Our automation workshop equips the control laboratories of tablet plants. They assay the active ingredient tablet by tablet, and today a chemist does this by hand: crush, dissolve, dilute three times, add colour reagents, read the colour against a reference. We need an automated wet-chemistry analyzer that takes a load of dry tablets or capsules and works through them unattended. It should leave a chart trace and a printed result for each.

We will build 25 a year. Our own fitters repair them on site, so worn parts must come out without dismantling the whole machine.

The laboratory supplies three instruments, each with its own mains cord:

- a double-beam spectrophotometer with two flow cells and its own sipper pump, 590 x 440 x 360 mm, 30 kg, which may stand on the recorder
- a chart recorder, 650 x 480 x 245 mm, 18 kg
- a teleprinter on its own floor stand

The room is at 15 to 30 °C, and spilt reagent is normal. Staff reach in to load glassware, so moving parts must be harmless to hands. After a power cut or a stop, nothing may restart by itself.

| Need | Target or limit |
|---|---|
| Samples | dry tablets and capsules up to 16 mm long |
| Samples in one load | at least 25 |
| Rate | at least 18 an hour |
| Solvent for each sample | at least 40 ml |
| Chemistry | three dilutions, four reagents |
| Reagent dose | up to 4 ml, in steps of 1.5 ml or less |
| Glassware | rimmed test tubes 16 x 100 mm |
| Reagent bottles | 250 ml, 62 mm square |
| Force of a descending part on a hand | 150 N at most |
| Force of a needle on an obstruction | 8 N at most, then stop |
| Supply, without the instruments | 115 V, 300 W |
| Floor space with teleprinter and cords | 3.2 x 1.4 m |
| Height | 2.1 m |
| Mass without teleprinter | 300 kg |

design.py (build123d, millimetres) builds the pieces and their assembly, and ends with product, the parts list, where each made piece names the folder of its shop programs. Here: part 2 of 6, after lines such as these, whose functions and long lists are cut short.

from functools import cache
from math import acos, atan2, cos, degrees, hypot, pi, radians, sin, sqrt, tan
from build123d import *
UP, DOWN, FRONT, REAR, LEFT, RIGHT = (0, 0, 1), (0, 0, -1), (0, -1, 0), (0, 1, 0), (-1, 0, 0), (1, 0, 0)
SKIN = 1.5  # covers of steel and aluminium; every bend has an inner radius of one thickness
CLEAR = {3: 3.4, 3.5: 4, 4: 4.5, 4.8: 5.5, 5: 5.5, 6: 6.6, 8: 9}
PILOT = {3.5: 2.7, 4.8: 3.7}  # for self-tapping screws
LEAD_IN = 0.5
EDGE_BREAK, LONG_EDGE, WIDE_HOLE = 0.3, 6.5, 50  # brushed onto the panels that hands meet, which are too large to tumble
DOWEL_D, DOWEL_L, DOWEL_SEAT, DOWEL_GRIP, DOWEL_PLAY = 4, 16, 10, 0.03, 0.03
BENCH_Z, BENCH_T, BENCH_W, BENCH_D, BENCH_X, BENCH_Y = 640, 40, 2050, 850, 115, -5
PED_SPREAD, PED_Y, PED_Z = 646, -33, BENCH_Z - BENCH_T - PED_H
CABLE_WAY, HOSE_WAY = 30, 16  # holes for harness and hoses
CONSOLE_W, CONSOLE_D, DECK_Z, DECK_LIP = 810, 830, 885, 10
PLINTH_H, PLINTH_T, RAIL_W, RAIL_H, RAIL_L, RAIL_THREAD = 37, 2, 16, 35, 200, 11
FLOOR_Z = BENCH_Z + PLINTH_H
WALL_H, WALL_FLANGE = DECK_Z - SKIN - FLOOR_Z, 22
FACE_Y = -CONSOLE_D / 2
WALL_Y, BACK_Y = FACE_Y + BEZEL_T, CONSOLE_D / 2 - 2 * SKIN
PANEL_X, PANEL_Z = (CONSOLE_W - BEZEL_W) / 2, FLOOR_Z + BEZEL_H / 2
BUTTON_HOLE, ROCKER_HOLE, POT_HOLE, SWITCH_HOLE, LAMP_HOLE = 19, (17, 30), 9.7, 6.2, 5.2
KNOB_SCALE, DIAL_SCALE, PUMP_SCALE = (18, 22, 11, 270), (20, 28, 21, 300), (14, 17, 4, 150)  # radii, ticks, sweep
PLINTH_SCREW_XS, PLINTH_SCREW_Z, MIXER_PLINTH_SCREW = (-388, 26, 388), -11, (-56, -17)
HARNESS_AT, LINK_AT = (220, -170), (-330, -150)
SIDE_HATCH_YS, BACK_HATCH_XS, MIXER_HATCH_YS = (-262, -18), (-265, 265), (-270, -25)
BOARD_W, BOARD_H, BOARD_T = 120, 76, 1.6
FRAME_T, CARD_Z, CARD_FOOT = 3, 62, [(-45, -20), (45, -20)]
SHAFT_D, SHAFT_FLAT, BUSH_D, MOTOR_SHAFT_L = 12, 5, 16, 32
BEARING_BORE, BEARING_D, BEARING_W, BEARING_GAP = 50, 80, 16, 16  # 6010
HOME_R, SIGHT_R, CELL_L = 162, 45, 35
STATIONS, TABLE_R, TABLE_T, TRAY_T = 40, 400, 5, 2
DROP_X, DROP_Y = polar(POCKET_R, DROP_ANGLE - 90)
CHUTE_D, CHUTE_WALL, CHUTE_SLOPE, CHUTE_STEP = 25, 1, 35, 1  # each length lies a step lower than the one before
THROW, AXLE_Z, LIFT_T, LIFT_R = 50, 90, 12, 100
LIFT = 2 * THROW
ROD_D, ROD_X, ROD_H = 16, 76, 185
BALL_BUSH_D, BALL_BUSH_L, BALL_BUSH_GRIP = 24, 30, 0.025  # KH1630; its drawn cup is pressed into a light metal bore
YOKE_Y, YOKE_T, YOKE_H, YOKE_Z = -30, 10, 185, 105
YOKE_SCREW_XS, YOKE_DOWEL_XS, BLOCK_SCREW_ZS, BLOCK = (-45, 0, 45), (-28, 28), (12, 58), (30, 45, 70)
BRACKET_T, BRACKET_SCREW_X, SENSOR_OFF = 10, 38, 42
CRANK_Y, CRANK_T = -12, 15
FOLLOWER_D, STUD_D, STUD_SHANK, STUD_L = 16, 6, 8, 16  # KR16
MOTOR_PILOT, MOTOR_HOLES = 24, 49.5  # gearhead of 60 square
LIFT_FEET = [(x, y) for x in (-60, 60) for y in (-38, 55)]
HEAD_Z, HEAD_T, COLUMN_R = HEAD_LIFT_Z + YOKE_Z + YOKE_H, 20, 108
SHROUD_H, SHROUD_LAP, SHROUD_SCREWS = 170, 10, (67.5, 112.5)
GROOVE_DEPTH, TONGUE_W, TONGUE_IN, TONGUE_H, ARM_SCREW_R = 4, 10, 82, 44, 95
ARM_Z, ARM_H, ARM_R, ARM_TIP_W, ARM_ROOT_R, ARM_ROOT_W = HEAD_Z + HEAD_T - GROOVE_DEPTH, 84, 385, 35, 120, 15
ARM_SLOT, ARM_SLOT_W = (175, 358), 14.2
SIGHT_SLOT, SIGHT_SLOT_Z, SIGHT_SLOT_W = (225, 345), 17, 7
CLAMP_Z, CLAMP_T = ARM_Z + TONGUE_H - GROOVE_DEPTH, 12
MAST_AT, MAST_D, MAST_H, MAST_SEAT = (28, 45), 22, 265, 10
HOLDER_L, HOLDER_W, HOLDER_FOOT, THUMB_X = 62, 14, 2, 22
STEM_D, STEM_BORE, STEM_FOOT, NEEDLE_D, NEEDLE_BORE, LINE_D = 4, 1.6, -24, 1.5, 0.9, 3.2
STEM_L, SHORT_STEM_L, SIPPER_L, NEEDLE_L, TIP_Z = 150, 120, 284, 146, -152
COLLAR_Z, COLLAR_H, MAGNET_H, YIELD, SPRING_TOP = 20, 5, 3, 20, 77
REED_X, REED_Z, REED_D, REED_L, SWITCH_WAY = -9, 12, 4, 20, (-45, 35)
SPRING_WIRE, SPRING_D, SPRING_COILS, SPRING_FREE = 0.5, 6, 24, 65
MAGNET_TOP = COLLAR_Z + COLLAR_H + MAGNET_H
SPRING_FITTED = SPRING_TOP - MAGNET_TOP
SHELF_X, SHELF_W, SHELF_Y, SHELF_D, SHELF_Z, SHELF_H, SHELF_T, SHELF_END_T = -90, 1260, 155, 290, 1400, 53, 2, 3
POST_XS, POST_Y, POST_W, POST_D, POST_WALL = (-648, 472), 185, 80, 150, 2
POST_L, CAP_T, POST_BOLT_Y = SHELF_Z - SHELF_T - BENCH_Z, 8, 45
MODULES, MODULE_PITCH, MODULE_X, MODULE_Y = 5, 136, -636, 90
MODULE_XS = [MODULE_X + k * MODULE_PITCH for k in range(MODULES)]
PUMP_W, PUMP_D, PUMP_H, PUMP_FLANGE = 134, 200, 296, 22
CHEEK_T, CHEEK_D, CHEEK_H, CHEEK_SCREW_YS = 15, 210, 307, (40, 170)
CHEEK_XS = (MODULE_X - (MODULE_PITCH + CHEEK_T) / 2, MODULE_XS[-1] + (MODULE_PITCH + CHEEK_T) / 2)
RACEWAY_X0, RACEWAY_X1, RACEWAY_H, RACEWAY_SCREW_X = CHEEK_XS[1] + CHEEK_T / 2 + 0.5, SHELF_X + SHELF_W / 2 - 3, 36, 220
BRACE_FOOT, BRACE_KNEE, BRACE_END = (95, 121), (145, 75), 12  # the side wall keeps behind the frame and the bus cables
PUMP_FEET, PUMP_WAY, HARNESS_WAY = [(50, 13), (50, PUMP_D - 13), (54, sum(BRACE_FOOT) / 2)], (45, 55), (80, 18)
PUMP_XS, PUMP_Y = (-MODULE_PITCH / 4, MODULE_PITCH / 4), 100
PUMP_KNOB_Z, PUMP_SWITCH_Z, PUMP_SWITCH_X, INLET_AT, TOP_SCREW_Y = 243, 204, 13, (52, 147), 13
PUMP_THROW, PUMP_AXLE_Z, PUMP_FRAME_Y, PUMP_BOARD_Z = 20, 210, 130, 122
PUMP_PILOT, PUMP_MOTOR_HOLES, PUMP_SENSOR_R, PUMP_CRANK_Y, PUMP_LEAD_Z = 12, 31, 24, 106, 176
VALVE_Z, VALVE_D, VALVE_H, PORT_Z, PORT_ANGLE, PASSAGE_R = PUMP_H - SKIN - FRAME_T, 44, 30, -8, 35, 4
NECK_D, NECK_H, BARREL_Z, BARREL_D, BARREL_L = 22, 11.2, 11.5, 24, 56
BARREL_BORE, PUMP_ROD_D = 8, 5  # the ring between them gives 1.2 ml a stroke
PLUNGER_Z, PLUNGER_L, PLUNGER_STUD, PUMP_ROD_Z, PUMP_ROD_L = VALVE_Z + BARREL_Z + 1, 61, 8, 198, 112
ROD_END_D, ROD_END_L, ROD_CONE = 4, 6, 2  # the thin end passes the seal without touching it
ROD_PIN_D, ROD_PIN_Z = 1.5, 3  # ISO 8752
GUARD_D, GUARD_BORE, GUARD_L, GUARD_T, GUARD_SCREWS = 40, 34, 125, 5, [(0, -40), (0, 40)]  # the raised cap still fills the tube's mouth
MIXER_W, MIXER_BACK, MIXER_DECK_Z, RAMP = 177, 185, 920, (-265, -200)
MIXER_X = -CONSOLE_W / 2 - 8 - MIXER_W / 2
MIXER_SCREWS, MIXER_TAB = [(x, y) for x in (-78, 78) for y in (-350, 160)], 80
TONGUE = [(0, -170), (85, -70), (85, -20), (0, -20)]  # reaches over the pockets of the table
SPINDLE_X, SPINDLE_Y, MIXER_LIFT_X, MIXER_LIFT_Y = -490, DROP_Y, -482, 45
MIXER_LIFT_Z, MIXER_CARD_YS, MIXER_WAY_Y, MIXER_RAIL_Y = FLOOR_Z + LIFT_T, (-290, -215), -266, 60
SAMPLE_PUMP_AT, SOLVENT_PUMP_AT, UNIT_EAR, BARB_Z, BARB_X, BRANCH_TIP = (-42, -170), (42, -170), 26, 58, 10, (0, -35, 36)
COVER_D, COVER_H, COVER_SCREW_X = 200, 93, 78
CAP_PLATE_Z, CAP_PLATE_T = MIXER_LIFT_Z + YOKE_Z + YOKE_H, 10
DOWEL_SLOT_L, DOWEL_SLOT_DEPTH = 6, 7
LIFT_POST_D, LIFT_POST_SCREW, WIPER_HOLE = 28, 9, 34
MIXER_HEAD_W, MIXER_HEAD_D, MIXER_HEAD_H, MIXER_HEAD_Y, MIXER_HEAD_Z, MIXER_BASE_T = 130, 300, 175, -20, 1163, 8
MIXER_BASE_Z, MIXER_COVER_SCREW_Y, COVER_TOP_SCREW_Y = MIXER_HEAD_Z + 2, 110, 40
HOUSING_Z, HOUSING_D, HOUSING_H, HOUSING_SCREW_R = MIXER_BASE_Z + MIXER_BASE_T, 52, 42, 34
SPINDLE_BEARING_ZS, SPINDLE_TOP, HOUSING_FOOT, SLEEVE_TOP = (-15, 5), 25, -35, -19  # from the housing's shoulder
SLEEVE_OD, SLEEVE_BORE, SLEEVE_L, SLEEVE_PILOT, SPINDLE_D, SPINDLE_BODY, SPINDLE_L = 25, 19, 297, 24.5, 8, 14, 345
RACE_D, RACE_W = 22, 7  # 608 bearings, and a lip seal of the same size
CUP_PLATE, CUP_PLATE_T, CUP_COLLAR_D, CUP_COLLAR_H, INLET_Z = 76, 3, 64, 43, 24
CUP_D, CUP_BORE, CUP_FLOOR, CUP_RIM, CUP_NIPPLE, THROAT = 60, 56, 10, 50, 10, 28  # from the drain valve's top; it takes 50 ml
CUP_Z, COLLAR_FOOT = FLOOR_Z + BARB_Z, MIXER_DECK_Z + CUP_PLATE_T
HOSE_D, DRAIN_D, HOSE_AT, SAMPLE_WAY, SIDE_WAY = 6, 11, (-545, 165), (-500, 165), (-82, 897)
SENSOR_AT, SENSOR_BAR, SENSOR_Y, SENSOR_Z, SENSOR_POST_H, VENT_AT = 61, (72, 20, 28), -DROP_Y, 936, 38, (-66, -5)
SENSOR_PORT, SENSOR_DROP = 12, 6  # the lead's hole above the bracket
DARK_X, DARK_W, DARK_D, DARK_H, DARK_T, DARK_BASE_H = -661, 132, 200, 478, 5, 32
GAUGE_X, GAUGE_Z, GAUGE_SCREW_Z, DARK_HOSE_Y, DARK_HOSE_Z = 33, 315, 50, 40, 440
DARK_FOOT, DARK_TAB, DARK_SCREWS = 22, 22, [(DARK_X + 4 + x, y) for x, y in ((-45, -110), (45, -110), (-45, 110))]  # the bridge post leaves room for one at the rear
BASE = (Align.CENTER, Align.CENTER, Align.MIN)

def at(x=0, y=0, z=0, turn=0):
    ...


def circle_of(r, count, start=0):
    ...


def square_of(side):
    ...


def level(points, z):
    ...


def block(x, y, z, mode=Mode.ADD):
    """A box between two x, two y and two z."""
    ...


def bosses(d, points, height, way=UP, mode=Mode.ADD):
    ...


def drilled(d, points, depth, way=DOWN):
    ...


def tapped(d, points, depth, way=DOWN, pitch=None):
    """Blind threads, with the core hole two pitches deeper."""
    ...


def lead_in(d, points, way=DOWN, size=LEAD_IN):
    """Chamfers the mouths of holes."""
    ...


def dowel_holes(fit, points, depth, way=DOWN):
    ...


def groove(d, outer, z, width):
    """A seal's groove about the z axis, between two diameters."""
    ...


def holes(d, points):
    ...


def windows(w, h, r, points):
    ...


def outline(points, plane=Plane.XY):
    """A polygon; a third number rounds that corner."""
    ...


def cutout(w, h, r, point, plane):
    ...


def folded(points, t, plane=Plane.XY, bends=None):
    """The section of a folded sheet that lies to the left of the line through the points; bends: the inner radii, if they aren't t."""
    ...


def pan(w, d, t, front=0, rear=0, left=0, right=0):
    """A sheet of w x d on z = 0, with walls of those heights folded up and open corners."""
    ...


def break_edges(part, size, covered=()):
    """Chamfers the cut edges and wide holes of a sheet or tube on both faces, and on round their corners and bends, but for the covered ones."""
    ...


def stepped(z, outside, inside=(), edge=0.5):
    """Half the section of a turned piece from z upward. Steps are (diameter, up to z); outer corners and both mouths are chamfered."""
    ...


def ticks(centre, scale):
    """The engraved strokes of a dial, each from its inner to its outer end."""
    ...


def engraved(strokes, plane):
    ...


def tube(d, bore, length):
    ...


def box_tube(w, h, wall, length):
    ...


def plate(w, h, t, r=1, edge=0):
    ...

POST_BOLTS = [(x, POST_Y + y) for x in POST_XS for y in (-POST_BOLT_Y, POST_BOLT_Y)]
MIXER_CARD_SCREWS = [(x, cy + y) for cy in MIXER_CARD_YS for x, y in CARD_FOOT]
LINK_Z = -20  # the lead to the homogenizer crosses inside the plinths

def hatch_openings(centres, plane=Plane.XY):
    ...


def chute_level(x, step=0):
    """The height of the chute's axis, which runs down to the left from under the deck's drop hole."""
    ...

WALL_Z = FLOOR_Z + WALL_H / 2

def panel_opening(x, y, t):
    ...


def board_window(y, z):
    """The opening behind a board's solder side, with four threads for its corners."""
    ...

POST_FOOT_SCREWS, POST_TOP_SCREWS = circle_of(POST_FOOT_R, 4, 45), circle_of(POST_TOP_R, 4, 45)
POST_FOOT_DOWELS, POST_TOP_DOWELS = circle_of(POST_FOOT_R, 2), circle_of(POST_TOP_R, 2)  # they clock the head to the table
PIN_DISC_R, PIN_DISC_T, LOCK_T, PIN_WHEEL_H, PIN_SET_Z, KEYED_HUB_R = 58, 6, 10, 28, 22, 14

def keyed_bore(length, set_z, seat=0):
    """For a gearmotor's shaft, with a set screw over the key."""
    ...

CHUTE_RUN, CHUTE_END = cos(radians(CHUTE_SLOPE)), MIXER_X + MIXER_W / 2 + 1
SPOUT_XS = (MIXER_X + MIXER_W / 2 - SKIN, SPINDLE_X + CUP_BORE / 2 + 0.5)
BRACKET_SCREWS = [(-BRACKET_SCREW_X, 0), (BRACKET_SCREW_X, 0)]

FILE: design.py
ROD_SPOTS = [(-ROD_X, 0), (ROD_X, 0)]
BLOCK_SCREWS = [(x, z) for x in (-ROD_X, ROD_X) for z in BLOCK_SCREW_ZS]
LIFT_SENSORS = [(0, AXLE_Z - SENSOR_OFF), (0, AXLE_Z + SENSOR_OFF)]
LIFT_MOTOR_SCREWS = [(x, AXLE_Z + z) for x, z in square_of(MOTOR_HOLES)]


def make_lift_base():
    with BuildPart() as part:
        with BuildSketch():
            Circle(LIFT_R)
            with Locations((0, 19)):
                Rectangle(2 * LIFT_R + 2, 142, mode=Mode.INTERSECT)
            holes(26.3, [(0, 0)])
            holes(CLEAR[5], POST_TOP_SCREWS + BRACKET_SCREWS + LIFT_FEET)
            holes(ROD_D - DOWEL_GRIP, ROD_SPOTS)
        extrude(amount=-LIFT_T)
        lead_in(ROD_D, level(ROD_SPOTS, 0))
        dowel_holes(DOWEL_PLAY, level(POST_TOP_DOWELS, -LIFT_T), LIFT_T, UP)
        for side, inward in ((-1, RIGHT), (1, LEFT)):
            drilled(5, [(side * LIFT_R, 0, -LIFT_T / 2)], LIFT_R - ROD_X, inward)
    return part.part


def make_lift_bracket():
    with BuildPart() as part:
        with BuildSketch():
            add(outline([(-48, 0), (-22, 0), (-22, 26, 8), (22, 26, 8), (22, 0), (48, 0), (48, 145, 12), (-48, 145, 12)]))
            holes(MOTOR_PILOT + 0.3, [(0, AXLE_Z)])
            holes(CLEAR[5], LIFT_MOTOR_SCREWS)
            holes(8, LIFT_SENSORS)
        extrude(amount=BRACKET_T)
        tapped(5, [(x, 0, BRACKET_T / 2) for x, _ in BRACKET_SCREWS], 15, REAR)
    return part.part


def make_lift_crank(bored=True):
    """The follower's hole is reamed for the stud's plain shank, and tapped M6 beyond it."""
    with BuildPart() as part:
        with BuildSketch():
            Circle(KEYED_HUB_R)
            with Locations((0, THROW / 2)):
                SlotCenterToCenter(THROW, 20, 90)
            holes(STUD_D, [(0, THROW)])
        extrude(amount=CRANK_T)
        if bored:
            keyed_bore(CRANK_T, CRANK_T / 2)
            lead_in(SHAFT_D, [(0, 0, 0)], UP)
    return part.part


TRACK_Z, TRACK_W = AXLE_Z + THROW + FOLLOWER_D / 2 - YOKE_Z, LIFT + FOLLOWER_D + 6


def make_lift_yoke(spare=0):
    """Its track only lies on the follower, so the crank lifts it and nothing but its weight brings it down."""
    with BuildPart() as part:
        with BuildSketch():
            foot, top, leg = ROD_X + BLOCK[0] / 2, 58, TRACK_W / 2
            half = [(leg, TRACK_Z - spare, 6), (leg, 0, 3), (foot, 0, 3), (foot, BLOCK[2], 3), (top, 110, 20), (top, YOKE_H, 3)]
            add(outline(half + [(-x, *rest) for x, *rest in half[::-1]]))
            windows(76, 90, 15, [(0, 110)])
            holes(CLEAR[5], BLOCK_SCREWS)
        extrude(amount=YOKE_T)
        tapped(5, [(x, YOKE_H, YOKE_T / 2) for x in YOKE_SCREW_XS], 12, FRONT)
        dowel_holes(-DOWEL_GRIP, [(x, YOKE_H, YOKE_T / 2) for x in YOKE_DOWEL_XS], DOWEL_SEAT, FRONT)
    return part.part


def make_guide_block():
    """A ball bush is pressed flush into each end."""
    w, d, h = BLOCK
    with BuildPart() as part:
        block((-w / 2, w / 2), (YOKE_Y, YOKE_Y + d), (0, h))
        drilled(BALL_BUSH_D - BALL_BUSH_GRIP, [(0, 0, h)], h)
        for z, inward in ((0, UP), (h, DOWN)):
            lead_in(BALL_BUSH_D, [(0, 0, z)], inward)
        tapped(5, [(0, YOKE_Y, z) for z in BLOCK_SCREW_ZS], 12, REAR)
    return part.part


# ---- Head

HEAD_R = COLUMN_R - SKIN
YOKE_SCREWS, YOKE_DOWELS = [[(x, YOKE_Y - YOKE_T / 2) for x in xs] for xs in (YOKE_SCREW_XS, YOKE_DOWEL_XS)]
ARM_SCREWS = circle_of(ARM_SCREW_R, STATIONS)
SHROUD_ANGLES = [a - 90 + half for half in (0, 180) for a in SHROUD_SCREWS]
GROOVE_IN = TONGUE_IN - 2


def tongue_grooves(z, inward):
    """A chamfered groove at each station, in the face at z."""
    def section(grow, depth):
        with BuildSketch(Plane.XY.offset(z + inward * depth)) as sketch:
            with Locations((GROOVE_IN + 20, 0)):
                SlotCenterToCenter(40, TONGUE_W + 0.2 + 2 * grow)
        return sketch.sketch
    with BuildPart(mode=Mode.PRIVATE) as cutter:
        extrude(section(0, 0), GROOVE_DEPTH, dir=(0, 0, inward))
        extrude(section(LEAD_IN, 0), LEAD_IN, dir=(0, 0, inward), taper=45)
    with PolarLocations(0, STATIONS):
        add(cutter.part, mode=Mode.SUBTRACT)


def make_head_plate():
    """A groove and a thread at each station take an arm's tongue."""
    with BuildPart() as part:
        Cylinder(HEAD_R, HEAD_T, align=BASE)
        tongue_grooves(HEAD_T, -1)
        drilled(5, level(ARM_SCREWS, HEAD_T), HEAD_T)
        drilled(CLEAR[5], level(YOKE_SCREWS, HEAD_T), HEAD_T)
        drilled(MAST_D + 0.15, [(*MAST_AT, HEAD_T)], MAST_SEAT)
        drilled(10, [(*SWITCH_WAY, HEAD_T)], HEAD_T)
        dowel_holes(DOWEL_PLAY, level(YOKE_DOWELS, 0), HEAD_T, UP)
        for angle in SHROUD_ANGLES:
            tapped(3, [(*polar(HEAD_R, angle), SHROUD_LAP / 2)], 7.5, (*polar(-1, angle), 0))
    return part.part


SHROUD_SWEEP = 179


def make_shroud():
    with BuildPart() as part:
        with BuildSketch(Plane.XZ.rotated((0, 0, -SHROUD_SWEEP / 2))):
            with Locations((HEAD_R, 0)):
                Rectangle(SKIN, SHROUD_H, align=Align.MIN)
        revolve(revolution_arc=SHROUD_SWEEP)
        for angle in SHROUD_ANGLES[:2]:
            drilled(CLEAR[3], [(*polar(COLUMN_R, angle), SHROUD_H - SHROUD_LAP / 2)], 3, (*polar(-1, angle), 0))
    return part.part


def make_head_hub():
    with BuildPart() as part:
        height = TONGUE_H - 2 * GROOVE_DEPTH
        revolve(stepped(0, [(148, height)], [(136, height)]))
    return part.part


def make_clamp_disc(grooved=True):
    """Its grooves hold the tongues' upper edges against a push on an arm's side."""
    with BuildPart() as part:
        with BuildSketch():
            Circle(HEAD_R - 1)
            holes(CLEAR[5], ARM_SCREWS)
            holes(MAST_D + 0.5, [MAST_AT])
            holes(CLEAR[8], YOKE_SCREWS)
            holes(10, [SWITCH_WAY])
        extrude(amount=CLAMP_T)
        if grooved:
            tongue_grooves(0, 1)
    return part.part


def make_mast():
    return tube(MAST_D, MAST_D - 3, MAST_H)


TONGUE_OUT = HEAD_R + 0.5


def make_arm(sighted=False):
    """A wedge along +x from the column's axis, slotted for probe blocks and nozzles."""
    with BuildPart() as part:
        with BuildSketch():
            side = [(TONGUE_IN, TONGUE_W / 2, 2), (TONGUE_OUT + 3, TONGUE_W / 2, 20), (ARM_ROOT_R, ARM_ROOT_W / 2, 20), (ARM_R, ARM_TIP_W / 2, 4)]
            add(outline([(x, -y, r) for x, y, r in side] + side[::-1]))
            with Locations((sum(ARM_SLOT) / 2, 0)):
                SlotCenterToCenter(ARM_SLOT[1] - ARM_SLOT[0], ARM_SLOT_W, mode=Mode.SUBTRACT)
            holes(CLEAR[5], [(ARM_SCREW_R, 0)])
        extrude(amount=ARM_H)
        block((0, TONGUE_OUT), (-ARM_TIP_W, ARM_TIP_W), (TONGUE_H, ARM_H), Mode.SUBTRACT)
        if sighted:
            with BuildSketch(Plane.XZ):
                with Locations((sum(SIGHT_SLOT) / 2, SIGHT_SLOT_Z)):
                    SlotCenterToCenter(SIGHT_SLOT[1] - SIGHT_SLOT[0], SIGHT_SLOT_W)
            extrude(amount=ARM_TIP_W, both=True, mode=Mode.SUBTRACT)
    return part.part


def make_probe_arm():
    return make_arm(sighted=True)


HOLDER_H, GLAND_THREAD = ARM_H - 1, COLLAR_Z + HOLDER_FOOT + 2
COLLAR_STOP = MAGNET_TOP + YIELD


def make_probe_block():
    """Slides in an arm's slot; the thumb screws draw its foot against the arm. A reed switch beside the stem opens when the probe yields."""
    with BuildPart() as part:
        add(plate(HOLDER_L, HOLDER_W, HOLDER_H, 2))
        extrude(cutout(HOLDER_L, HOLDER_W + 6, 2, (0, 0), Plane.XY), -HOLDER_FOOT)
        foot = [(0, 0, -HOLDER_FOOT)]
        for d, top in ((10, GLAND_THREAD - HOLDER_FOOT), (9, COLLAR_STOP), (SPRING_D + 1, SPRING_TOP), (STEM_D + 0.1, HOLDER_H)):
            drilled(d, foot, top + HOLDER_FOOT, UP)
        tapped(5, [(x, 0, HOLDER_H) for x in (-THUMB_X, THUMB_X)], 11)
        drilled(REED_D + 0.2, [(REED_X, 0, HOLDER_H)], HOLDER_H + HOLDER_FOOT)
    return part.part


def gland(body):
    """Screws into a probe block with M10 x 1; z = 0 is the block's foot."""
    with BuildPart() as part:
        top = COLLAR_Z + HOLDER_FOOT
        revolve(stepped(-23, [*body, (8.6, 2), (10, top)], [(STEM_D + 0.1, top)]))
    return part.part


def make_probe_gland():
    return gland([(16, -8), (13, 0)])


def make_sipper_gland():
    return gland([(8, -18), (24, 0)])


NOZZLE_FLATS = (-38, -22, 21)  # the spanner's hexagon: from, to, across


def make_sample_nozzle(flats=True):
    """Fills the stock tube from the homogenizer."""
    with BuildPart() as part:
        top, (low, high, across) = COLLAR_Z + HOLDER_FOOT, NOZZLE_FLATS
        revolve(stepped(-62, [(9, -56), (14, low), (24, -20), (28, 0), (8.6, 2), (10, top)], [(6, top)], 1))
        if flats:
            with BuildSketch(Plane.XY.offset(low)):
                Circle(across)
                RegularPolygon(across / 2, 6, major_radius=False, mode=Mode.SUBTRACT)
            extrude(amount=high - low, mode=Mode.SUBTRACT)
    return part.part


def make_thumb_screw():
    with BuildPart() as part:
        revolve(stepped(-10, [(5, -2), (4, 0), (18, 14)]))
    return part.part


def make_probe_stem():
    return tube(STEM_D, STEM_BORE, STEM_L)


def make_short_stem():
    return tube(STEM_D, STEM_BORE, SHORT_STEM_L)


def make_sipper_stem():
    return tube(STEM_D, STEM_BORE, SIPPER_L)


def make_needle():
    return tube(NEEDLE_D, NEEDLE_BORE, NEEDLE_L)


def make_probe_spring():
    return tube(SPRING_D, SPRING_D - 2 * SPRING_WIRE, SPRING_FITTED)


NOZZLE_TOP, NUT_H = ARM_H + 14, 14


def make_nozzle():
    """Its shank passes up through the arm; a 3.2 line is pushed down through an O-ring into the tip."""
    with BuildPart() as part:
        revolve(stepped(-40, [(7, -26), (24, 0), (HOLDER_W, ARM_H - 4), (12, NOZZLE_TOP)], [(3.3, -5), (8.6, NOZZLE_TOP)]))
    return part.part


def make_nozzle_nut():
    with BuildPart() as part:
        revolve(stepped(0, [(18, NUT_H)], [(12, NUT_H)]))
    return part.part


# ---- Bridge

def make_bridge_post():
    return box_tube(POST_W, POST_D, POST_WALL, POST_L)


def make_post_cap():
    with BuildPart() as part:
        with BuildSketch():
            RectangleRounded(POST_W - 2 * POST_WALL - 0.4, POST_D - 2 * POST_WALL - 0.4, 3)
            holes(8, [(0, -POST_BOLT_Y), (0, POST_BOLT_Y)])
            holes(44, [(0, 0)])
        extrude(amount=CAP_T)
    return part.part


MODULE_FEET = [(mx + x, MODULE_Y + y) for mx in MODULE_XS for x, y in PUMP_FEET]
CHEEK_SCREWS = [(x, MODULE_Y + y) for x in CHEEK_XS for y in CHEEK_SCREW_YS]
RACEWAY_X, RACEWAY_SCREW_Z, SHELF_BACK = (RACEWAY_X0 + RACEWAY_X1) / 2, -16, SHELF_Y + SHELF_D / 2
RACEWAY_SCREWS = [(RACEWAY_X + x, RACEWAY_SCREW_Z) for x in (-RACEWAY_SCREW_X, RACEWAY_SCREW_X)]


def make_shelf(edge=EDGE_BREAK):
    """A channel with its top on z = 0."""
    with BuildPart() as part:
        front = SHELF_Y - SHELF_D / 2
        section = folded([(SHELF_BACK, -SHELF_H), (SHELF_BACK, 0), (front, 0), (front, -SHELF_H)], SHELF_T, Plane.YZ.offset(SHELF_X))
        extrude(section, SHELF_W / 2 - SHELF_END_T, both=True)
        drilled(CLEAR[8], level(POST_BOLTS, 0), SHELF_T)
        drilled(CABLE_WAY, [(POST_XS[1], POST_Y, 0)], SHELF_T)
        drilled(16, [(x + PUMP_WAY[0], MODULE_Y + PUMP_WAY[1], 0) for x in MODULE_XS], SHELF_T)
        drilled(CLEAR[3.5], level(MODULE_FEET + CHEEK_SCREWS, 0), SHELF_T)
        drilled(PILOT[3.5], [(x, SHELF_BACK, z) for x, z in RACEWAY_SCREWS], SHELF_T, FRONT)
        break_edges(part, edge)
    return part.part


def make_shelf_end():
    return plate(SHELF_D + 4, SHELF_H, SHELF_END_T)


def make_shelf_fascia(edge=EDGE_BREAK):
    return plate(SHELF_W - 10, SHELF_H - 6, SKIN, edge=edge)


RACEWAY_D = CHEEK_D + SKIN


def make_raceway(edge=EDGE_BREAK):
    """Covers the harness over the vacant bays; its top is on z = 0."""
    with BuildPart() as part:
        pan(RACEWAY_X1 - RACEWAY_X0, RACEWAY_D, SKIN, front=RACEWAY_H, rear=RACEWAY_H + 24, left=RACEWAY_H)
        drilled(CLEAR[3.5], [(x - RACEWAY_X, RACEWAY_D / 2, RACEWAY_H - z) for x, z in RACEWAY_SCREWS], SKIN, FRONT)
        break_edges(part, edge, part.faces().sort_by(Axis.X)[0].edges())  # its end wall closes the end away from the cheek
    return part.part


def make_cheek(way=False):
    with BuildPart() as part:
        with BuildSketch():
            add(outline([(0, 0), (CHEEK_D, 0), (CHEEK_D, CHEEK_H, 3), (0, CHEEK_H, 3)]))
            if way:
                holes(20, [HARNESS_WAY])
        extrude(amount=CHEEK_T)
        drilled(2.5, [(y, 0, CHEEK_T / 2) for y in CHEEK_SCREW_YS], 25, REAR)
    return part.part


def make_inner_cheek():
    return make_cheek(way=True)


# ---- Pump modules

def pump_brace():
    """A side wall, folded from the back between two reliefs, with a foot of its own."""
    side, root, top = PUMP_W / 2, 3 * SKIN, PUMP_H - BRACE_END
    (toe, heel), back = BRACE_FOOT, PUMP_D - root
    with BuildSketch(Plane.XZ.offset(-PUMP_D)) as reliefs:
        with Locations((side, BRACE_END - 1), (side, top + 1)):
            SlotCenterToCenter(2 * root, 2)
    extrude(reliefs.sketch, SKIN, mode=Mode.SUBTRACT)
    block((side - root, side), (back, PUMP_D), (BRACE_END, top), Mode.SUBTRACT)
    extrude(folded([(side, back), (side, PUMP_D), (side - root, PUMP_D)], SKIN, Plane.XY.offset(BRACE_END)), top - BRACE_END, dir=UP)
    wall = [(toe, root), (heel, root), (heel, BRACE_END, 3), (back, BRACE_END), (back, top), (PUMP_D - PUMP_FLANGE, top, 3), (*BRACE_KNEE, 20), (toe, 2 * BRACE_END, 10)]
    extrude(outline(wall, Plane.YZ.offset(side)), SKIN, dir=LEFT)
    extrude(folded([(side - PUMP_FLANGE, 0), (side, 0), (side, root)], SKIN, Plane.XZ.offset(-toe)), heel - toe, dir=REAR)


def make_pump_case(edge=EDGE_BREAK):
    with BuildPart() as part:
        extrude(folded([(PUMP_D - PUMP_FLANGE, 0), (PUMP_D, 0), (PUMP_D, PUMP_H), (0, PUMP_H)], SKIN, Plane.YZ), PUMP_W / 2, both=True)
        pump_brace()
        drilled(NECK_D + 0.4, [(x, PUMP_Y, PUMP_H) for x in PUMP_XS], SKIN)
        drilled(CLEAR[3.5], [(x, TOP_SCREW_Y, PUMP_H) for x in PUMP_XS], SKIN)
        drilled(PILOT[3.5], level(PUMP_FEET[1:], 0), SKIN, UP)
        drilled(PILOT[3.5], [(x, PUMP_Y + y, PUMP_H) for x, y in GUARD_SCREWS], SKIN)
        break_edges(part, edge)
    return part.part


def pump_ticks(knobs):
    return [s for x in knobs for s in ticks((x, PUMP_KNOB_Z), PUMP_SCALE)]


def pump_front(knobs, inlets, edge):
    with BuildPart() as part:
        top = PUMP_H - SKIN
        extrude(folded([(PUMP_FLANGE, top), (0, top), (0, 0), (PUMP_FLANGE, 0)], SKIN, Plane.YZ), PUMP_W / 2, both=True)
        drilled(POT_HOLE, [(x, 0, PUMP_KNOB_Z) for x in knobs], SKIN, REAR)
        drilled(SWITCH_HOLE, [(x + u, 0, PUMP_SWITCH_Z) for x in knobs for u in (-PUMP_SWITCH_X, PUMP_SWITCH_X)], SKIN, REAR)
        drilled(SWITCH_HOLE, [(side * INLET_AT[0], 0, INLET_AT[1]) for side in inlets], SKIN, REAR)
        drilled(PILOT[3.5], [(x, TOP_SCREW_Y, top) for x in PUMP_XS] + [(*PUMP_FEET[0], SKIN)], SKIN)
        extrude(engraved(pump_ticks(knobs), Plane.XZ), -0.3, mode=Mode.SUBTRACT)
        break_edges(part, edge)
    return part.part


def make_transfer_front(edge=EDGE_BREAK):
    return pump_front(PUMP_XS[:1], [1], edge)


def make_reagent_front(edge=EDGE_BREAK):
    return pump_front(PUMP_XS, [-1, 1], edge)


PUMP_MOTOR_SCREWS = [x + u for x in PUMP_XS for u in (-PUMP_MOTOR_HOLES / 2, PUMP_MOTOR_HOLES / 2)]


def make_pump_frame():
    """Hangs under the case's top from the two valve blocks, and carries motors and board."""
    with BuildPart() as part:
        back, top = PUMP_FRAME_Y + FRAME_T, VALVE_Z + FRAME_T
        extrude(folded([(back, PUMP_BOARD_Z - BOARD_H / 2 - 5), (back, top), (PUMP_Y - 22, top)], FRAME_T, Plane.YZ), BOARD_W / 2 + 5, both=True)
        drilled(NECK_D + 0.4, [(x, PUMP_Y, top) for x in PUMP_XS], FRAME_T)
        drilled(PUMP_PILOT + 0.2, [(x, back, PUMP_AXLE_Z) for x in PUMP_XS], FRAME_T, FRONT)
        drilled(CLEAR[3], [(x, back, PUMP_AXLE_Z) for x in PUMP_MOTOR_SCREWS], FRAME_T, FRONT)
        drilled(8, [(x, back, PUMP_AXLE_Z + PUMP_SENSOR_R) for x in PUMP_XS], FRAME_T, FRONT)
        drilled(12, [(x, back, PUMP_LEAD_Z) for x in PUMP_XS], FRAME_T, FRONT)
        board_window(PUMP_FRAME_Y, PUMP_BOARD_Z)
    return part.part


PORTS = (-90 - PORT_ANGLE, -90 + PORT_ANGLE)
PORT_THREAD, PORT_PITCH, PORT_CORE, PORT_TAP, PORT_DEPTH, PASSAGE_D = 6.35, 25.4 / 28, 5.45, 14.5, 16, 1.6  # 1/4-28 UNF, flat bottom
SEAL_GROOVE, SEAL_W, SEAL_NUT_D, SEAL_NUT_L = 7.5, 2, 12, 10  # O-ring 5 x 1.5 on the rod, squeezed 17 %
SEAL_Z, GLAND_HEAD = SEAL_NUT_L + SEAL_W / 2 - VALVE_H, (18, 3)
FACE_GROOVE, FACE_DEPTH = (11.4, 17.4), 1.7  # O-ring 12 x 2.5 under the glass, squeezed 20 %
PISTON_Z, PISTON_GROOVE, PISTON_THREAD = 12, 5.6, 7.5  # O-ring 5.5 x 1.5 in the glass, squeezed 20 %


def make_valve_block():
    """The neck has M22 x 1.5 for the barrel nut. A passage leads from each port up into the glass. The rod's seal lies in an open recess, above a gland."""
    with BuildPart() as part:
        revolve(stepped(-VALVE_H, [(VALVE_D, 0), (NECK_D, NECK_H)], [(PUMP_ROD_D + 0.1, NECK_H)], 0.3))
        for d, depth in ((SEAL_NUT_D, SEAL_NUT_L - 1.5), (SEAL_NUT_D - 1, SEAL_NUT_L), (SEAL_GROOVE, SEAL_NUT_L + SEAL_W)):
            drilled(d, [(0, 0, -VALVE_H)], depth, UP)
        groove(*FACE_GROOVE, NECK_H, 2 * FACE_DEPTH)
        for angle in PORTS:
            mouth, inward = [(*polar(VALVE_D / 2, angle), PORT_Z)], (*polar(-1, angle), 0)
            for d, depth in ((PORT_THREAD, PORT_TAP), (PORT_CORE, PORT_DEPTH), (2, VALVE_D / 2 - PASSAGE_R + 0.3)):
                drilled(d, mouth, depth, inward)
            drilled(PASSAGE_D, [(*polar(PASSAGE_R, angle), NECK_H)], NECK_H - PORT_Z + 1.2)
    return part.part

def make_rod_gland():
    """M12 x 1, with a knurled head that seats under the valve block."""
    with BuildPart() as part:
        head, height = GLAND_HEAD
        revolve(stepped(-height, [(head, 0), (SEAL_NUT_D - 1.4, 1.5), (SEAL_NUT_D, SEAL_NUT_L - 3), (SEAL_NUT_D - 2, SEAL_NUT_L - 0.1)], [(PUMP_ROD_D + 0.1, SEAL_NUT_L - 0.1)], 0.3))
    return part.part


NUT_THREAD = BARREL_Z - FRAME_T - SKIN


def make_barrel_nut():
    with BuildPart() as part:
        revolve(stepped(0, [(32, 16)], [(NECK_D, NUT_THREAD), (BARREL_D + 0.1, 16)], 0.8))
    return part.part


def make_plunger():
    """Screws onto the rod; its M5 stud takes the cap."""
    with BuildPart() as part:
        revolve(stepped(0, [(BARREL_BORE - 0.1, PLUNGER_L), (4, PLUNGER_L + 2), (PUMP_ROD_D, PLUNGER_L + PLUNGER_STUD)]))
        groove(PISTON_GROOVE, BARREL_BORE, PISTON_Z, SEAL_W)
        tapped(PUMP_ROD_D, [(0, 0, 0)], PISTON_THREAD, UP)
    return part.part


def make_plunger_cap():
    with BuildPart() as part:
        revolve(outline([(0, 0), (5, 0), (14.5, 11), (14.5, 41), (13.5, 42), (2, 42), (2, 55.5), (1.5, 56), (0, 56)], Plane.XZ))
        tapped(PUMP_ROD_D, [(0, 0, 0)], 10, UP)
    return part.part


def make_guard_plate():
    """Screwed to a module's top; its two tubes keep fingers from under the plungers' caps."""
    with BuildPart() as part:
        add(plate(112, 96, GUARD_T, 4))
        drilled(GUARD_BORE, [(x, 0, 0) for x in PUMP_XS], GUARD_T, UP)
        drilled(CLEAR[3.5], level(GUARD_SCREWS, 0), GUARD_T, UP)
    return part.part


def make_guard_tube():
    return tube(GUARD_D, GUARD_BORE, GUARD_L)


def make_pump_rod():
    """Pinned in the yoke, and M5 in the plunger; a cone of 14 degrees opens the seal."""
    with BuildPart() as part:
        thin, r = ROD_END_D / 2, PUMP_ROD_D / 2
        revolve(outline([(0, 0), (thin - LEAD_IN, 0), (thin, LEAD_IN), (thin, ROD_END_L), (r, ROD_END_L + ROD_CONE), (r, PUMP_ROD_L - LEAD_IN), (r - LEAD_IN, PUMP_ROD_L), (0, PUMP_ROD_L)], Plane.XZ))
        drilled(ROD_PIN_D, [(0, -thin, ROD_PIN_Z)], ROD_END_D, REAR)
    return part.part


PUMP_YOKE_T, PUMP_PIN_D, PUMP_YOKE_TOP, ROD_SOCKET = 10, 6, 25, 18
YOKE_PIN_Y = PUMP_ROD_Z + ROD_PIN_Z - (PUMP_AXLE_Z - PUMP_THROW)


def make_pump_yoke():
    """Its socket passes the crank's moment to the rod's full shank; the cross pin pushes and pulls."""
    with BuildPart() as part:
        with BuildSketch():
            add(outline([(-30, -8, 4), (30, -8, 4), (30, 8, 4), (9, 8, 4), (9, PUMP_YOKE_TOP, 2), (-9, PUMP_YOKE_TOP, 2), (-9, 8, 4), (-30, 8, 4)]))
            SlotCenterToCenter(2 * PUMP_THROW + 2, PUMP_PIN_D + 0.1, mode=Mode.SUBTRACT)
        extrude(amount=PUMP_YOKE_T)
        drilled(PUMP_ROD_D, [(0, PUMP_YOKE_TOP, PUMP_YOKE_T / 2)], ROD_SOCKET, FRONT)
        drilled(ROD_PIN_D, [(0, YOKE_PIN_Y, PUMP_YOKE_T)], PUMP_YOKE_T)
    return part.part


PUMP_DISC_T, PUMP_CRANK_L, PUMP_SET_Z, PUMP_SIGHT_D = 8, 21, 15, 7


def make_pump_crank():
    """The photocell counts the strokes by the hole opposite the pin."""
    with BuildPart() as part:
        revolve(stepped(0, [(58, PUMP_DISC_T), (18, PUMP_CRANK_L)], [(6, PUMP_CRANK_L)]))
        drilled(PUMP_PIN_D - DOWEL_GRIP, [(0, PUMP_THROW, 0)], PUMP_DISC_T, UP)
        lead_in(PUMP_PIN_D, [(0, PUMP_THROW, 0)], UP)
        drilled(PUMP_SIGHT_D, [(0, -PUMP_SENSOR_R, 0)], PUMP_DISC_T, UP)
        drilled(4, [(0, 9, PUMP_SET_Z)], 9, FRONT)
    return part.part


# ---- Homogenizer; the case's pieces have x = 0 on the module's middle

MIXER_MID_Y, MIXER_D = (MIXER_BACK + FACE_Y) / 2, MIXER_BACK - FACE_Y
MIXER_LIFT = at(MIXER_LIFT_X, MIXER_LIFT_Y, MIXER_LIFT_Z, 90)
CUP_X = SPINDLE_X - MIXER_X
DECK_LINE = [(RAMP[1], MIXER_DECK_Z - SKIN - FLOOR_Z), (RAMP[0], WALL_H)]  # underside of the ramp
UPPER_H = DECK_LINE[0][1]
UNIT_SCREWS = [(x + side * UNIT_EAR, y) for x, y in (SAMPLE_PUMP_AT, SOLVENT_PUMP_AT, (CUP_X, SPINDLE_Y)) for side in (-1, 1)]
NECK_HOLE, COLLAR_PIN_D, COLLAR_PIN_L, COLLAR_PIN_Z = CUP_BORE + 1, 3, 12, -2  # the pin turns the neck's port to the spout


def on_mixer_floor(points):
    return [(MIXER_LIFT_X - MIXER_X - y, MIXER_LIFT_Y + x) for x, y in points]


def neck_opening(centre, z):
    """For the collar's neck, with a notch for its pin."""
    with BuildSketch(Plane.XY.offset(z)) as sketch:
        with Locations(centre):
            Circle(NECK_HOLE / 2)
            with Locations((0, CUP_COLLAR_D / 2 - 4)):
                RectangleRounded(COLLAR_PIN_D + 0.4, 9, 0.5)
    return sketch.sketch


def make_mixer_plinth():
    with BuildPart() as part:
        with BuildPart(mode=Mode.PRIVATE) as tray:
            pan(MIXER_W - 2, MIXER_D - 6, PLINTH_T, *[PLINTH_H] * 4)
        with Locations((0, MIXER_MID_Y)):
            add(tray.part, rotation=(0, 180, 0))
        drilled(CLEAR[3.5], level(MIXER_SCREWS, 0), PLINTH_T)
        drilled(PILOT[4.8], level(on_mixer_floor(LIFT_FEET) + MIXER_CARD_SCREWS + UNIT_SCREWS, 0), PLINTH_T)
        drilled(14, level(on_mixer_floor(BRACKET_SCREWS), 0), PLINTH_T)
        drilled(CABLE_WAY, [(CUP_X, SPINDLE_Y, 0), (0, MIXER_WAY_Y, 0)], PLINTH_T)
        drilled(HOSE_WAY, [(MIXER_W / 2, LINK_AT[1], LINK_Z)], 10, LEFT)
        drilled(PILOT[3.5], [(MIXER_PLINTH_SCREW[0], FACE_Y + 3, MIXER_PLINTH_SCREW[1])], PLINTH_T, REAR)
    return part.part


def mixer_side():
    with BuildPart() as part:
        front, back = WALL_Y + SKIN, MIXER_BACK - SKIN
        for y in (front, back - MIXER_TAB):
            extrude(folded([(-16, 0), (0, 0), (0, 20)], SKIN, Plane.XZ.offset(-y)), MIXER_TAB, dir=REAR)
        wall = [(front, 3 * SKIN), (back, 3 * SKIN), (back, UPPER_H, SKIN), (*DECK_LINE[0], SKIN), (*DECK_LINE[1], 2 * SKIN), (front, WALL_H)]
        extrude(outline(wall, Plane.YZ), SKIN, dir=LEFT)
        drilled(PILOT[3.5], [(x - MIXER_W / 2, y, 0) for x, y in MIXER_SCREWS[2:]], SKIN, UP)
    return part.part


def make_mixer_right_side():
    with BuildPart() as part:
        add(mixer_side())
        sill = chute_level(SPOUT_XS[0], 1) - (CHUTE_D / 2 - CHUTE_WALL) / CHUTE_RUN
        drilled(CHUTE_D - 1, [(0, DROP_Y, sill + (CHUTE_D - 1) / 2 - FLOOR_Z)], SKIN, LEFT)  # opens into the spout
    return part.part


def make_mixer_left_side():
    with BuildPart() as part:
        add(mirror(mixer_side(), Plane.YZ, mode=Mode.PRIVATE))
        extrude(hatch_openings([(y, WALL_H / 2) for y in MIXER_HATCH_YS], Plane.YZ), SKIN, dir=RIGHT, mode=Mode.SUBTRACT)
        drilled(HOSE_WAY, [(0, SIDE_WAY[0], SIDE_WAY[1] - FLOOR_Z)], SKIN, RIGHT)
    return part.part


def make_mixer_deck(edge=EDGE_BREAK):
    """Front lip, lower deck, ramp, upper deck and back in one sheet, with a tongue over the table's pockets."""
    with BuildPart() as part:
        lip, back = FACE_Y + SKIN, MIXER_BACK - SKIN
        underside = [(lip, WALL_H + SKIN - DECK_LIP), (lip, WALL_H), *DECK_LINE[::-1], (back, UPPER_H), (back, 0)]
        extrude(folded(underside, SKIN, Plane.YZ), MIXER_W / 2, both=True)
        top = Plane.XY.offset(UPPER_H)
        extrude(outline([(MIXER_W / 2 + x, y, *([8] if x else [])) for x, y in TONGUE], top), SKIN, dir=UP)
        extrude(cutout(150, COVER_D - 12, 5, (0, MIXER_LIFT_Y), top), SKIN, mode=Mode.SUBTRACT)
        extrude(neck_opening((CUP_X, SPINDLE_Y), UPPER_H), SKIN, mode=Mode.SUBTRACT)
        drilled(8, [(CUP_X, SPINDLE_Y - 62, UPPER_H)], SKIN, UP)
        drilled(12, [(x - MIXER_X, y, UPPER_H) for x, y in (HOSE_AT, SAMPLE_WAY)], SKIN, UP)
        break_edges(part, edge)
    return part.part


def make_mixer_front(edge=EDGE_BREAK):
    with BuildPart() as part:
        add(plate(MIXER_W, WALL_H, SKIN, 0.5))
        panel_opening(0, PANEL_Z - WALL_Z, SKIN)
        break_edges(part, edge)
    return part.part


COVER_SCREW_Z, VACUUM_WAY = 12, (CUP_X, CUP_PLATE_T + INLET_Z - COVER_H / 2)
SENSOR_SCREWS = (-7, 7)


def make_lift_cover():
    """Its top is on z = 0 and the walls rise; it is welded upside down on the upper deck."""
    with BuildPart() as part:
        pan(MIXER_W, COVER_D - SKIN, SKIN, front=22, rear=COVER_H, left=COVER_H, right=COVER_H)
        drilled(WIPER_HOLE, [(-CUP_X, -SKIN / 2, 0)], SKIN, UP)
        drilled(12.2, [(-VENT_AT[0], VENT_AT[1] - SKIN / 2, 0)], SKIN, UP)
        drilled(PILOT[3.5], [(x, (SKIN - COVER_D) / 2, COVER_SCREW_Z) for x in (-COVER_SCREW_X, COVER_SCREW_X)], SKIN, REAR)
        drilled(CLEAR[4], [(-MIXER_W / 2, SENSOR_Y - MIXER_LIFT_Y - SKIN / 2, MIXER_DECK_Z + COVER_H - SENSOR_Z + z) for z in SENSOR_SCREWS], SKIN, RIGHT)
    return part.part


def make_lift_cover_front():
    with BuildPart() as part:
        add(plate(MIXER_W, COVER_H, SKIN))
        drilled(CLEAR[3.5], [(x, COVER_H / 2 - COVER_SCREW_Z, 0) for x in (-COVER_SCREW_X, COVER_SCREW_X)], SKIN, UP)
        drilled(12, [(*VACUUM_WAY, 0)], SKIN, UP)
    return part.part


SENSOR_SHANK = 14


def make_sensor_bracket():
    length, w, h = SENSOR_BAR
    with BuildPart() as part:
        block((0, length), (-w / 2, w / 2), (-h / 2, h / 2))
        drilled(SENSOR_SHANK, [(SENSOR_AT, 0, h / 2)], h)
        lead_in(SENSOR_SHANK, [(SENSOR_AT, 0, h / 2)])
        tapped(4, [(0, 0, z) for z in SENSOR_SCREWS], 10, RIGHT)
    return part.part


def make_sensor_post():
    """Holds the photocell that looks into each pocket for a sample, four stations before the chute."""
    with BuildPart() as part:
        foot = -SENSOR_BAR[2]
        revolve(stepped(foot, [(SENSOR_SHANK + 0.09, 0), (21, SENSOR_POST_H)]))
        drilled(8, [(0, 0, foot)], CELL_L - SENSOR_DROP + 2, UP)  # M8 x 1
        drilled(7, [(0, 0, foot)], SENSOR_PORT - foot + 5, UP)
        drilled(HOSE_D + 0.5, [(0, 11, SENSOR_PORT)], 11, FRONT)
    return part.part


POST_OFFSET = MIXER_LIFT_X - SPINDLE_X
LIFT_POST_SCREWS = [(-LIFT_POST_SCREW, 0), (LIFT_POST_SCREW, 0)]
LIFT_POST_Z = CAP_PLATE_Z + CAP_PLATE_T
LIFT_POST_L = MIXER_BASE_Z - LIFT_POST_Z


def dowel_slot(grow=0):
    with BuildSketch() as sketch:
        with Locations(YOKE_DOWELS[1]):
            SlotOverall(DOWEL_SLOT_L + 2 * grow, DOWEL_D + DOWEL_PLAY + 2 * grow)
    return sketch.sketch


def make_cap_plate(slotted=True):
    """One of the yoke's dowels locates it in a reamed hole; the other only clocks it, in a slot that points at the first."""
    with BuildPart() as part:
        with BuildSketch():
            add(outline([(-56, -43, 4), (56, -43, 4), (56, -22, 4), (20, 26, 8), (-20, 26, 8), (-56, -22, 4)]))
            holes(CLEAR[5], YOKE_SCREWS)
            holes(CLEAR[4], [(x, POST_OFFSET) for x, _ in LIFT_POST_SCREWS])
            holes(8, [(0, POST_OFFSET)])
        extrude(amount=CAP_PLATE_T)
        dowel_holes(DOWEL_PLAY, level(YOKE_DOWELS[:1], 0), CAP_PLATE_T, UP)
        lead_in(8, [(0, POST_OFFSET, 0)], UP, 2)
        if slotted:
            extrude(dowel_slot(), DOWEL_SLOT_DEPTH, mode=Mode.SUBTRACT)
            extrude(dowel_slot(LEAD_IN), LEAD_IN, taper=45, mode=Mode.SUBTRACT)
    return part.part


def make_lift_post():
    with BuildPart() as part:
        add(tube(LIFT_POST_D, 8, LIFT_POST_L))
        tapped(4, level(LIFT_POST_SCREWS, 0), 11.5, UP)
        tapped(4, level(LIFT_POST_SCREWS, LIFT_POST_L), 13.5)
    return part.part


HOUSING_SCREWS = circle_of(HOUSING_SCREW_R, 4, 45)
MIXER_BASE_W, MIXER_BASE_D = MIXER_HEAD_W - 2 * SKIN, MIXER_HEAD_D - 2 * SKIN


def make_mixer_base():
    with BuildPart() as part:
        nose, post = SPINDLE_Y - MIXER_HEAD_Y, MIXER_LIFT_Y - MIXER_HEAD_Y
        with BuildSketch():
            RectangleRounded(MIXER_BASE_W, MIXER_BASE_D - 0.5, 2)
            holes(HOUSING_D + 0.3, [(0, nose)])
            holes(4, [(x, nose + y) for x, y in HOUSING_SCREWS])
            holes(CLEAR[4], [(0, post + y) for y, _ in LIFT_POST_SCREWS])
            holes(8, [(0, post)])
            windows(90, 9, 4, [(0, y) for y in (-20, 0, 20, 105, 125)])
        extrude(amount=MIXER_BASE_T)
        for side, inward in ((-1, RIGHT), (1, LEFT)):
            tapped(3, [(side * MIXER_BASE_W / 2, y, MIXER_BASE_T / 2) for y in (-MIXER_COVER_SCREW_Y, MIXER_COVER_SCREW_Y)], 7.5, inward)
    return part.part


def make_mixer_cover(edge=EDGE_BREAK):
    with BuildPart() as part:
        y = MIXER_HEAD_D / 2
        extrude(folded([(y, 0), (y, MIXER_HEAD_H), (-y, MIXER_HEAD_H), (-y, 0)], SKIN, Plane.YZ), MIXER_HEAD_W / 2, both=True)
        for k in range(4):
            extrude(cutout(80, 6, 2, (0, 110 + 12 * k), Plane.XZ.offset(-y)), SKIN, mode=Mode.SUBTRACT)
        drilled(PILOT[3.5], [(0, COVER_TOP_SCREW_Y, MIXER_HEAD_H)], SKIN)
        break_edges(part, edge)
    return part.part


COVER_SCREW_LEVEL = MIXER_BASE_Z + MIXER_BASE_T / 2


def make_mixer_cover_side():
    with BuildPart() as part:
        with BuildSketch():
            y, top = MIXER_BASE_D / 2, MIXER_HEAD_H - SKIN
            add(outline([(-y, 0), (y, 0), (y, top, SKIN), (-y, top, SKIN)]))
            holes(CLEAR[3], [(y, COVER_SCREW_LEVEL - MIXER_HEAD_Z) for y in (-MIXER_COVER_SCREW_Y, MIXER_COVER_SCREW_Y)])
        extrude(amount=SKIN)
    return part.part


COUPLING_Z, COUPLING_L, COUPLING_SCREWS = 14, 24, [(5.8, 6), (5.8, 18)]  # each clamp screw: off the axis, and from the coupling's foot
SLEEVE_FOOT, SPINDLE_FOOT, SLEEVE_PILOT_L = SLEEVE_TOP - SLEEVE_L, SPINDLE_TOP - SPINDLE_L, SLEEVE_TOP - HOUSING_FOOT + 1


def make_spindle_housing():
    """Seats two 608 bearings; the sleeve's pilot is pressed into its foot, up to a shoulder."""
    with BuildPart() as part:
        low, high = SPINDLE_BEARING_ZS
        revolve(stepped(HOUSING_FOOT, [(HOUSING_D, 0), (79, HOUSING_H)], [(SLEEVE_PILOT, SLEEVE_TOP), (18, low), (RACE_D - 0.01, high + RACE_W), (30, HOUSING_H)]))
        drilled(CLEAR[4], level(HOUSING_SCREWS, HOUSING_H), HOUSING_H)
        drilled(6, [(x, -40, COUPLING_Z + z) for x, z in COUPLING_SCREWS], 30, REAR)  # a key reaches each of the coupling's screws
    return part.part


def make_spindle_spacer():
    with BuildPart() as part:
        length = SPINDLE_BEARING_ZS[1] - SPINDLE_BEARING_ZS[0] - RACE_W
        revolve(stepped(0, [(RACE_D - 0.2, length)], [(18, length)], 0.3))
    return part.part


SPINDLE_SHOULDERS = (SLEEVE_FOOT + 2 * RACE_W + 0.5 - SPINDLE_FOOT, SPINDLE_BEARING_ZS[0] - SPINDLE_FOOT)


def make_spindle():
    """Thick between its bearings, so that it runs under its first critical speed."""
    with BuildPart() as part:
        low, high = SPINDLE_SHOULDERS
        revolve(stepped(0, [(SPINDLE_D, low), (11.5, low + 2), (SPINDLE_BODY, high - 2), (11.5, high), (SPINDLE_D, SPINDLE_L)]))
        tapped(4, [(0, 0, 0)], 10, UP)
    return part.part


def make_sleeve():
    """Its foot holds the third bearing, with the lip seal beneath, which keeps the sample off it."""
    with BuildPart() as part:
        revolve(stepped(0, [(SLEEVE_OD, SLEEVE_L)], [(RACE_D - 0.01, 2 * RACE_W), (SLEEVE_BORE, SLEEVE_L)]))
        r, pilot, z = SLEEVE_OD / 2, SLEEVE_PILOT / 2 + 0.02, SLEEVE_L - SLEEVE_PILOT_L
        revolve(outline([(r, z - 1), (r, SLEEVE_L), (pilot - LEAD_IN, SLEEVE_L), (pilot, SLEEVE_L - LEAD_IN), (pilot, z)], Plane.XZ), mode=Mode.SUBTRACT)
    return part.part


CUTTER_R, CUTTER_W, CUTTER_T, CUTTER_BEVEL, CUTTER_HUB = 11.5, 11, 1.5, 30, 5.5


def make_cutter():
    """Two blades, each bevelled on its leading edge."""
    with BuildPart() as part:
        with BuildSketch():
            Circle(CUTTER_R)
            Rectangle(3 * CUTTER_R, CUTTER_W, mode=Mode.INTERSECT)
            holes(CLEAR[4], [(0, 0)])
        extrude(amount=CUTTER_T)
        for side in (-1, 1):
            y, run = -side * CUTTER_W / 2, -side * CUTTER_T / tan(radians(CUTTER_BEVEL))
            wedge = outline([(y, 0), (y, CUTTER_T), (y - run, CUTTER_T)], Plane.YZ.offset(side * CUTTER_HUB))
            extrude(wedge, CUTTER_R, dir=(side, 0, 0), mode=Mode.SUBTRACT)
    return part.part


def make_cup():
    """Screws into the drain valve with M10 x 1, and has no other hole."""
    with BuildPart() as part:
        revolve(stepped(-CUP_NIPPLE, [(10, -2), (8.6, 0), (20, CUP_FLOOR - 3), (CUP_D, CUP_RIM)], [(5, CUP_FLOOR), (CUP_BORE, CUP_RIM)]))
    return part.part


def make_cup_plate():
    with BuildPart() as part:
        add(plate(CUP_PLATE, CUP_PLATE, CUP_PLATE_T, 3))
        extrude(neck_opening((0, 0), 0), CUP_PLATE_T, mode=Mode.SUBTRACT)
    return part.part


NECK_FOOT, RING_W = CUP_Z + CUP_RIM - 10 - COLLAR_FOOT, 2.65
CUP_SEAL_Z, CUP_GROOVE = NECK_FOOT + 5, 52.8  # O-ring 52 x 2, squeezed 20 %
PORT_D, PORT_MOUTH = CHUTE_D - 1, (CUP_BORE, 0, chute_level(SPINDLE_X + CUP_BORE, 2) - COLLAR_FOOT)
DOWNHILL = (-CHUTE_RUN, 0, -sin(radians(CHUTE_SLOPE)))
PORT_L = (CUP_BORE - 6) / CHUTE_RUN


def make_cup_collar():
    """Its neck reaches down into the cup. The sample slides in through the slanted port, under the raised cutter; the lowered sleeve covers that port.
    Solvent enters at the front and washes down the throat, and vapour is drawn off at the back, by hoses that are a push fit."""
    with BuildPart() as part:
        revolve(stepped(NECK_FOOT, [(CUP_BORE - 0.2, 0), (CUP_COLLAR_D, CUP_COLLAR_H)], [(THROAT, CUP_COLLAR_H)], 1))
        groove(CUP_GROOVE, CUP_BORE, CUP_SEAL_Z, RING_W)
        drilled(PORT_D, [PORT_MOUTH], PORT_L, DOWNHILL)
        drilled(HOSE_D, [(0, -CUP_COLLAR_D / 2, INLET_Z)], CUP_COLLAR_D, REAR)
        drilled(COLLAR_PIN_D - DOWEL_GRIP, [(0, CUP_COLLAR_D / 2, COLLAR_PIN_Z)], COLLAR_PIN_L + 1.5, FRONT)
    return part.part


# ---- Vacuum housing

DARK_WALL_H = DARK_H - 2 * DARK_T
GAUGE_SCREWS = [(GAUGE_X, GAUGE_Z + z - DARK_WALL_H / 2) for z in (-GAUGE_SCREW_Z, GAUGE_SCREW_Z)]


def make_housing_base():
    with BuildPart() as part:
        x, y, low = DARK_W / 2 - 7 - 2 * SKIN, DARK_D / 2 - 2, DARK_BASE_H - SKIN
        pan(DARK_W - 14, 2 * y, SKIN, low - 8, low - 8, DARK_BASE_H, DARK_BASE_H)
        # Feet for the bench screws: one along the front, one at the rear's free corner
        extrude(folded([(-y - DARK_FOOT, low), (-y, low), (-y, low - 10)], SKIN, Plane.YZ), x, both=True)
        extrude(folded([(y, low - 10), (y, low), (y + DARK_FOOT, low)], SKIN, Plane.YZ.offset(x - DARK_TAB)), DARK_TAB, dir=RIGHT)
        drilled(CLEAR[4.8], [(DARK_X + 4 - u, v, DARK_BASE_H) for u, v in DARK_SCREWS], SKIN)
    return part.part


def make_housing_lid():
    return plate(DARK_W, DARK_D, DARK_T, 0.5)


def make_lid_plug():
    """Centres the upper lid, which lifts off for emptying the trap."""
    return plate(DARK_W - 2 * DARK_T - 1, DARK_D - 2 * DARK_T - 1, DARK_T, 3)


def make_housing_front():
    with BuildPart() as part:
        add(plate(DARK_W, DARK_WALL_H, DARK_T, 0.5))
        drilled(CLEAR[4], level(GAUGE_SCREWS, 0), DARK_T, UP)
        drilled(10, [(GAUGE_X, GAUGE_Z - DARK_WALL_H / 2, 0)], DARK_T, UP)
    return part.part


def make_housing_side():
    with BuildPart() as part:
        add(plate(DARK_D - 2 * DARK_T, DARK_WALL_H, DARK_T, 0.5))
        drilled(10, [(DARK_HOSE_Y, DARK_HOSE_Z - DARK_WALL_H / 2, 0)], DARK_T, UP)
        drilled(16, [(SIDE_WAY[0], SIDE_WAY[1] - BENCH_Z - DARK_BASE_H - DARK_H / 2, 0)], DARK_T, UP)
    return part.part


# ---- Bought pieces, to their catalogue sizes

def hexagon(across, z, height, mode=Mode.ADD):
    with BuildSketch(Plane.XY.offset(z)) as sketch:
        RegularPolygon(across / 2, 6, major_radius=False)
    extrude(sketch.sketch, height, mode=mode)


def turned(z, outside, inside=(), edge=0.5):
    with BuildPart() as part:
        revolve(stepped(z, outside, inside, edge))
    return part.part


@cache
def make_screw(standard, d, length):
    r, tip = d / 2, min(0.12 * d, 0.6)
    shank = [(0, -length), (r - tip, -length), (r, tip - length)]
    with BuildPart() as part:
        if standard == "ISO4762":
            head = {4: 7, 5: 8.5, 6: 10, 8: 13}[d] / 2
            revolve(outline([*shank, (r, 0), (head, 0), (head, 0.9 * d), (head - 0.1 * d, d), (0, d)], Plane.XZ))
            hexagon({4: 3, 5: 4, 6: 5, 8: 6}[d], d, -0.55 * d, Mode.SUBTRACT)
        elif standard == "ISO7380":
            head = {3: 5.7, 4: 7.6, 5: 9.5, 6: 10.5, 8: 14}[d] / 2
            revolve(outline([*shank, (r, 0), (head, 0), (head, 0.08 * d), (0.8 * head, 0.35 * d), (0.5 * head, 0.55 * d), (0, 0.55 * d)], Plane.XZ))
            hexagon({3: 2, 4: 2.5, 5: 3, 6: 4, 8: 5}[d], 0.55 * d, -0.33 * d, Mode.SUBTRACT)
        elif standard == "ISO4026":
            revolve(outline([*shank, (r, 0), (0, 0)], Plane.XZ))
            hexagon(r, 0, -0.4 * length, Mode.SUBTRACT)
        else:
            revolve(outline([(0, -length), (0.2 * r, -length), (r, 0.8 * d - length), (r, 0), (1.9 * r, 0), (1.9 * r, 0.45 * d), (1.3 * r, 0.83 * d), (0, 0.83 * d)], Plane.XZ))
            block((-r, r), (-0.3, 0.3), (0.4 * d, d), Mode.SUBTRACT)
            block((-0.3, 0.3), (-r, r), (0.4 * d, d), Mode.SUBTRACT)
    return part.part


def make_nut(bore, across, height):
    with BuildPart() as part:
        hexagon(across, 0, height)
        drilled(bore, [(0, 0, height)], height)
    return part.part


def make_lock_nut():
    with BuildPart() as part:
        hexagon(7, 0, 3.2)
        bosses(6.6, [(0, 0, 0)], 5)
        drilled(4, [(0, 0, 5)], 5)
    return part.part


def make_earth_lug():
    with BuildPart() as part:
        add(tube(8, 4.3, 0.8))
        block((3, 10), (-2, 2), (0, 0.8))
        bosses(4, [(9, 0, 2)], 8, RIGHT)
    return part.part


def make_dowel(d, length):
    return turned(0, [(d, length)], edge=0.1 * d)


def make_foot():
    return turned(0, [(40, 8), (16, 16), (8, PED_Z - 0.8)], edge=0.8)


def make_locknut():
    with BuildPart() as part:
        revolve(stepped(0, [(58, 1.5), (70, 11)], [(BEARING_BORE, 11)]))
        with PolarLocations(35, 4):
            Box(5, 6, 11, align=BASE, mode=Mode.SUBTRACT)
    return part.part
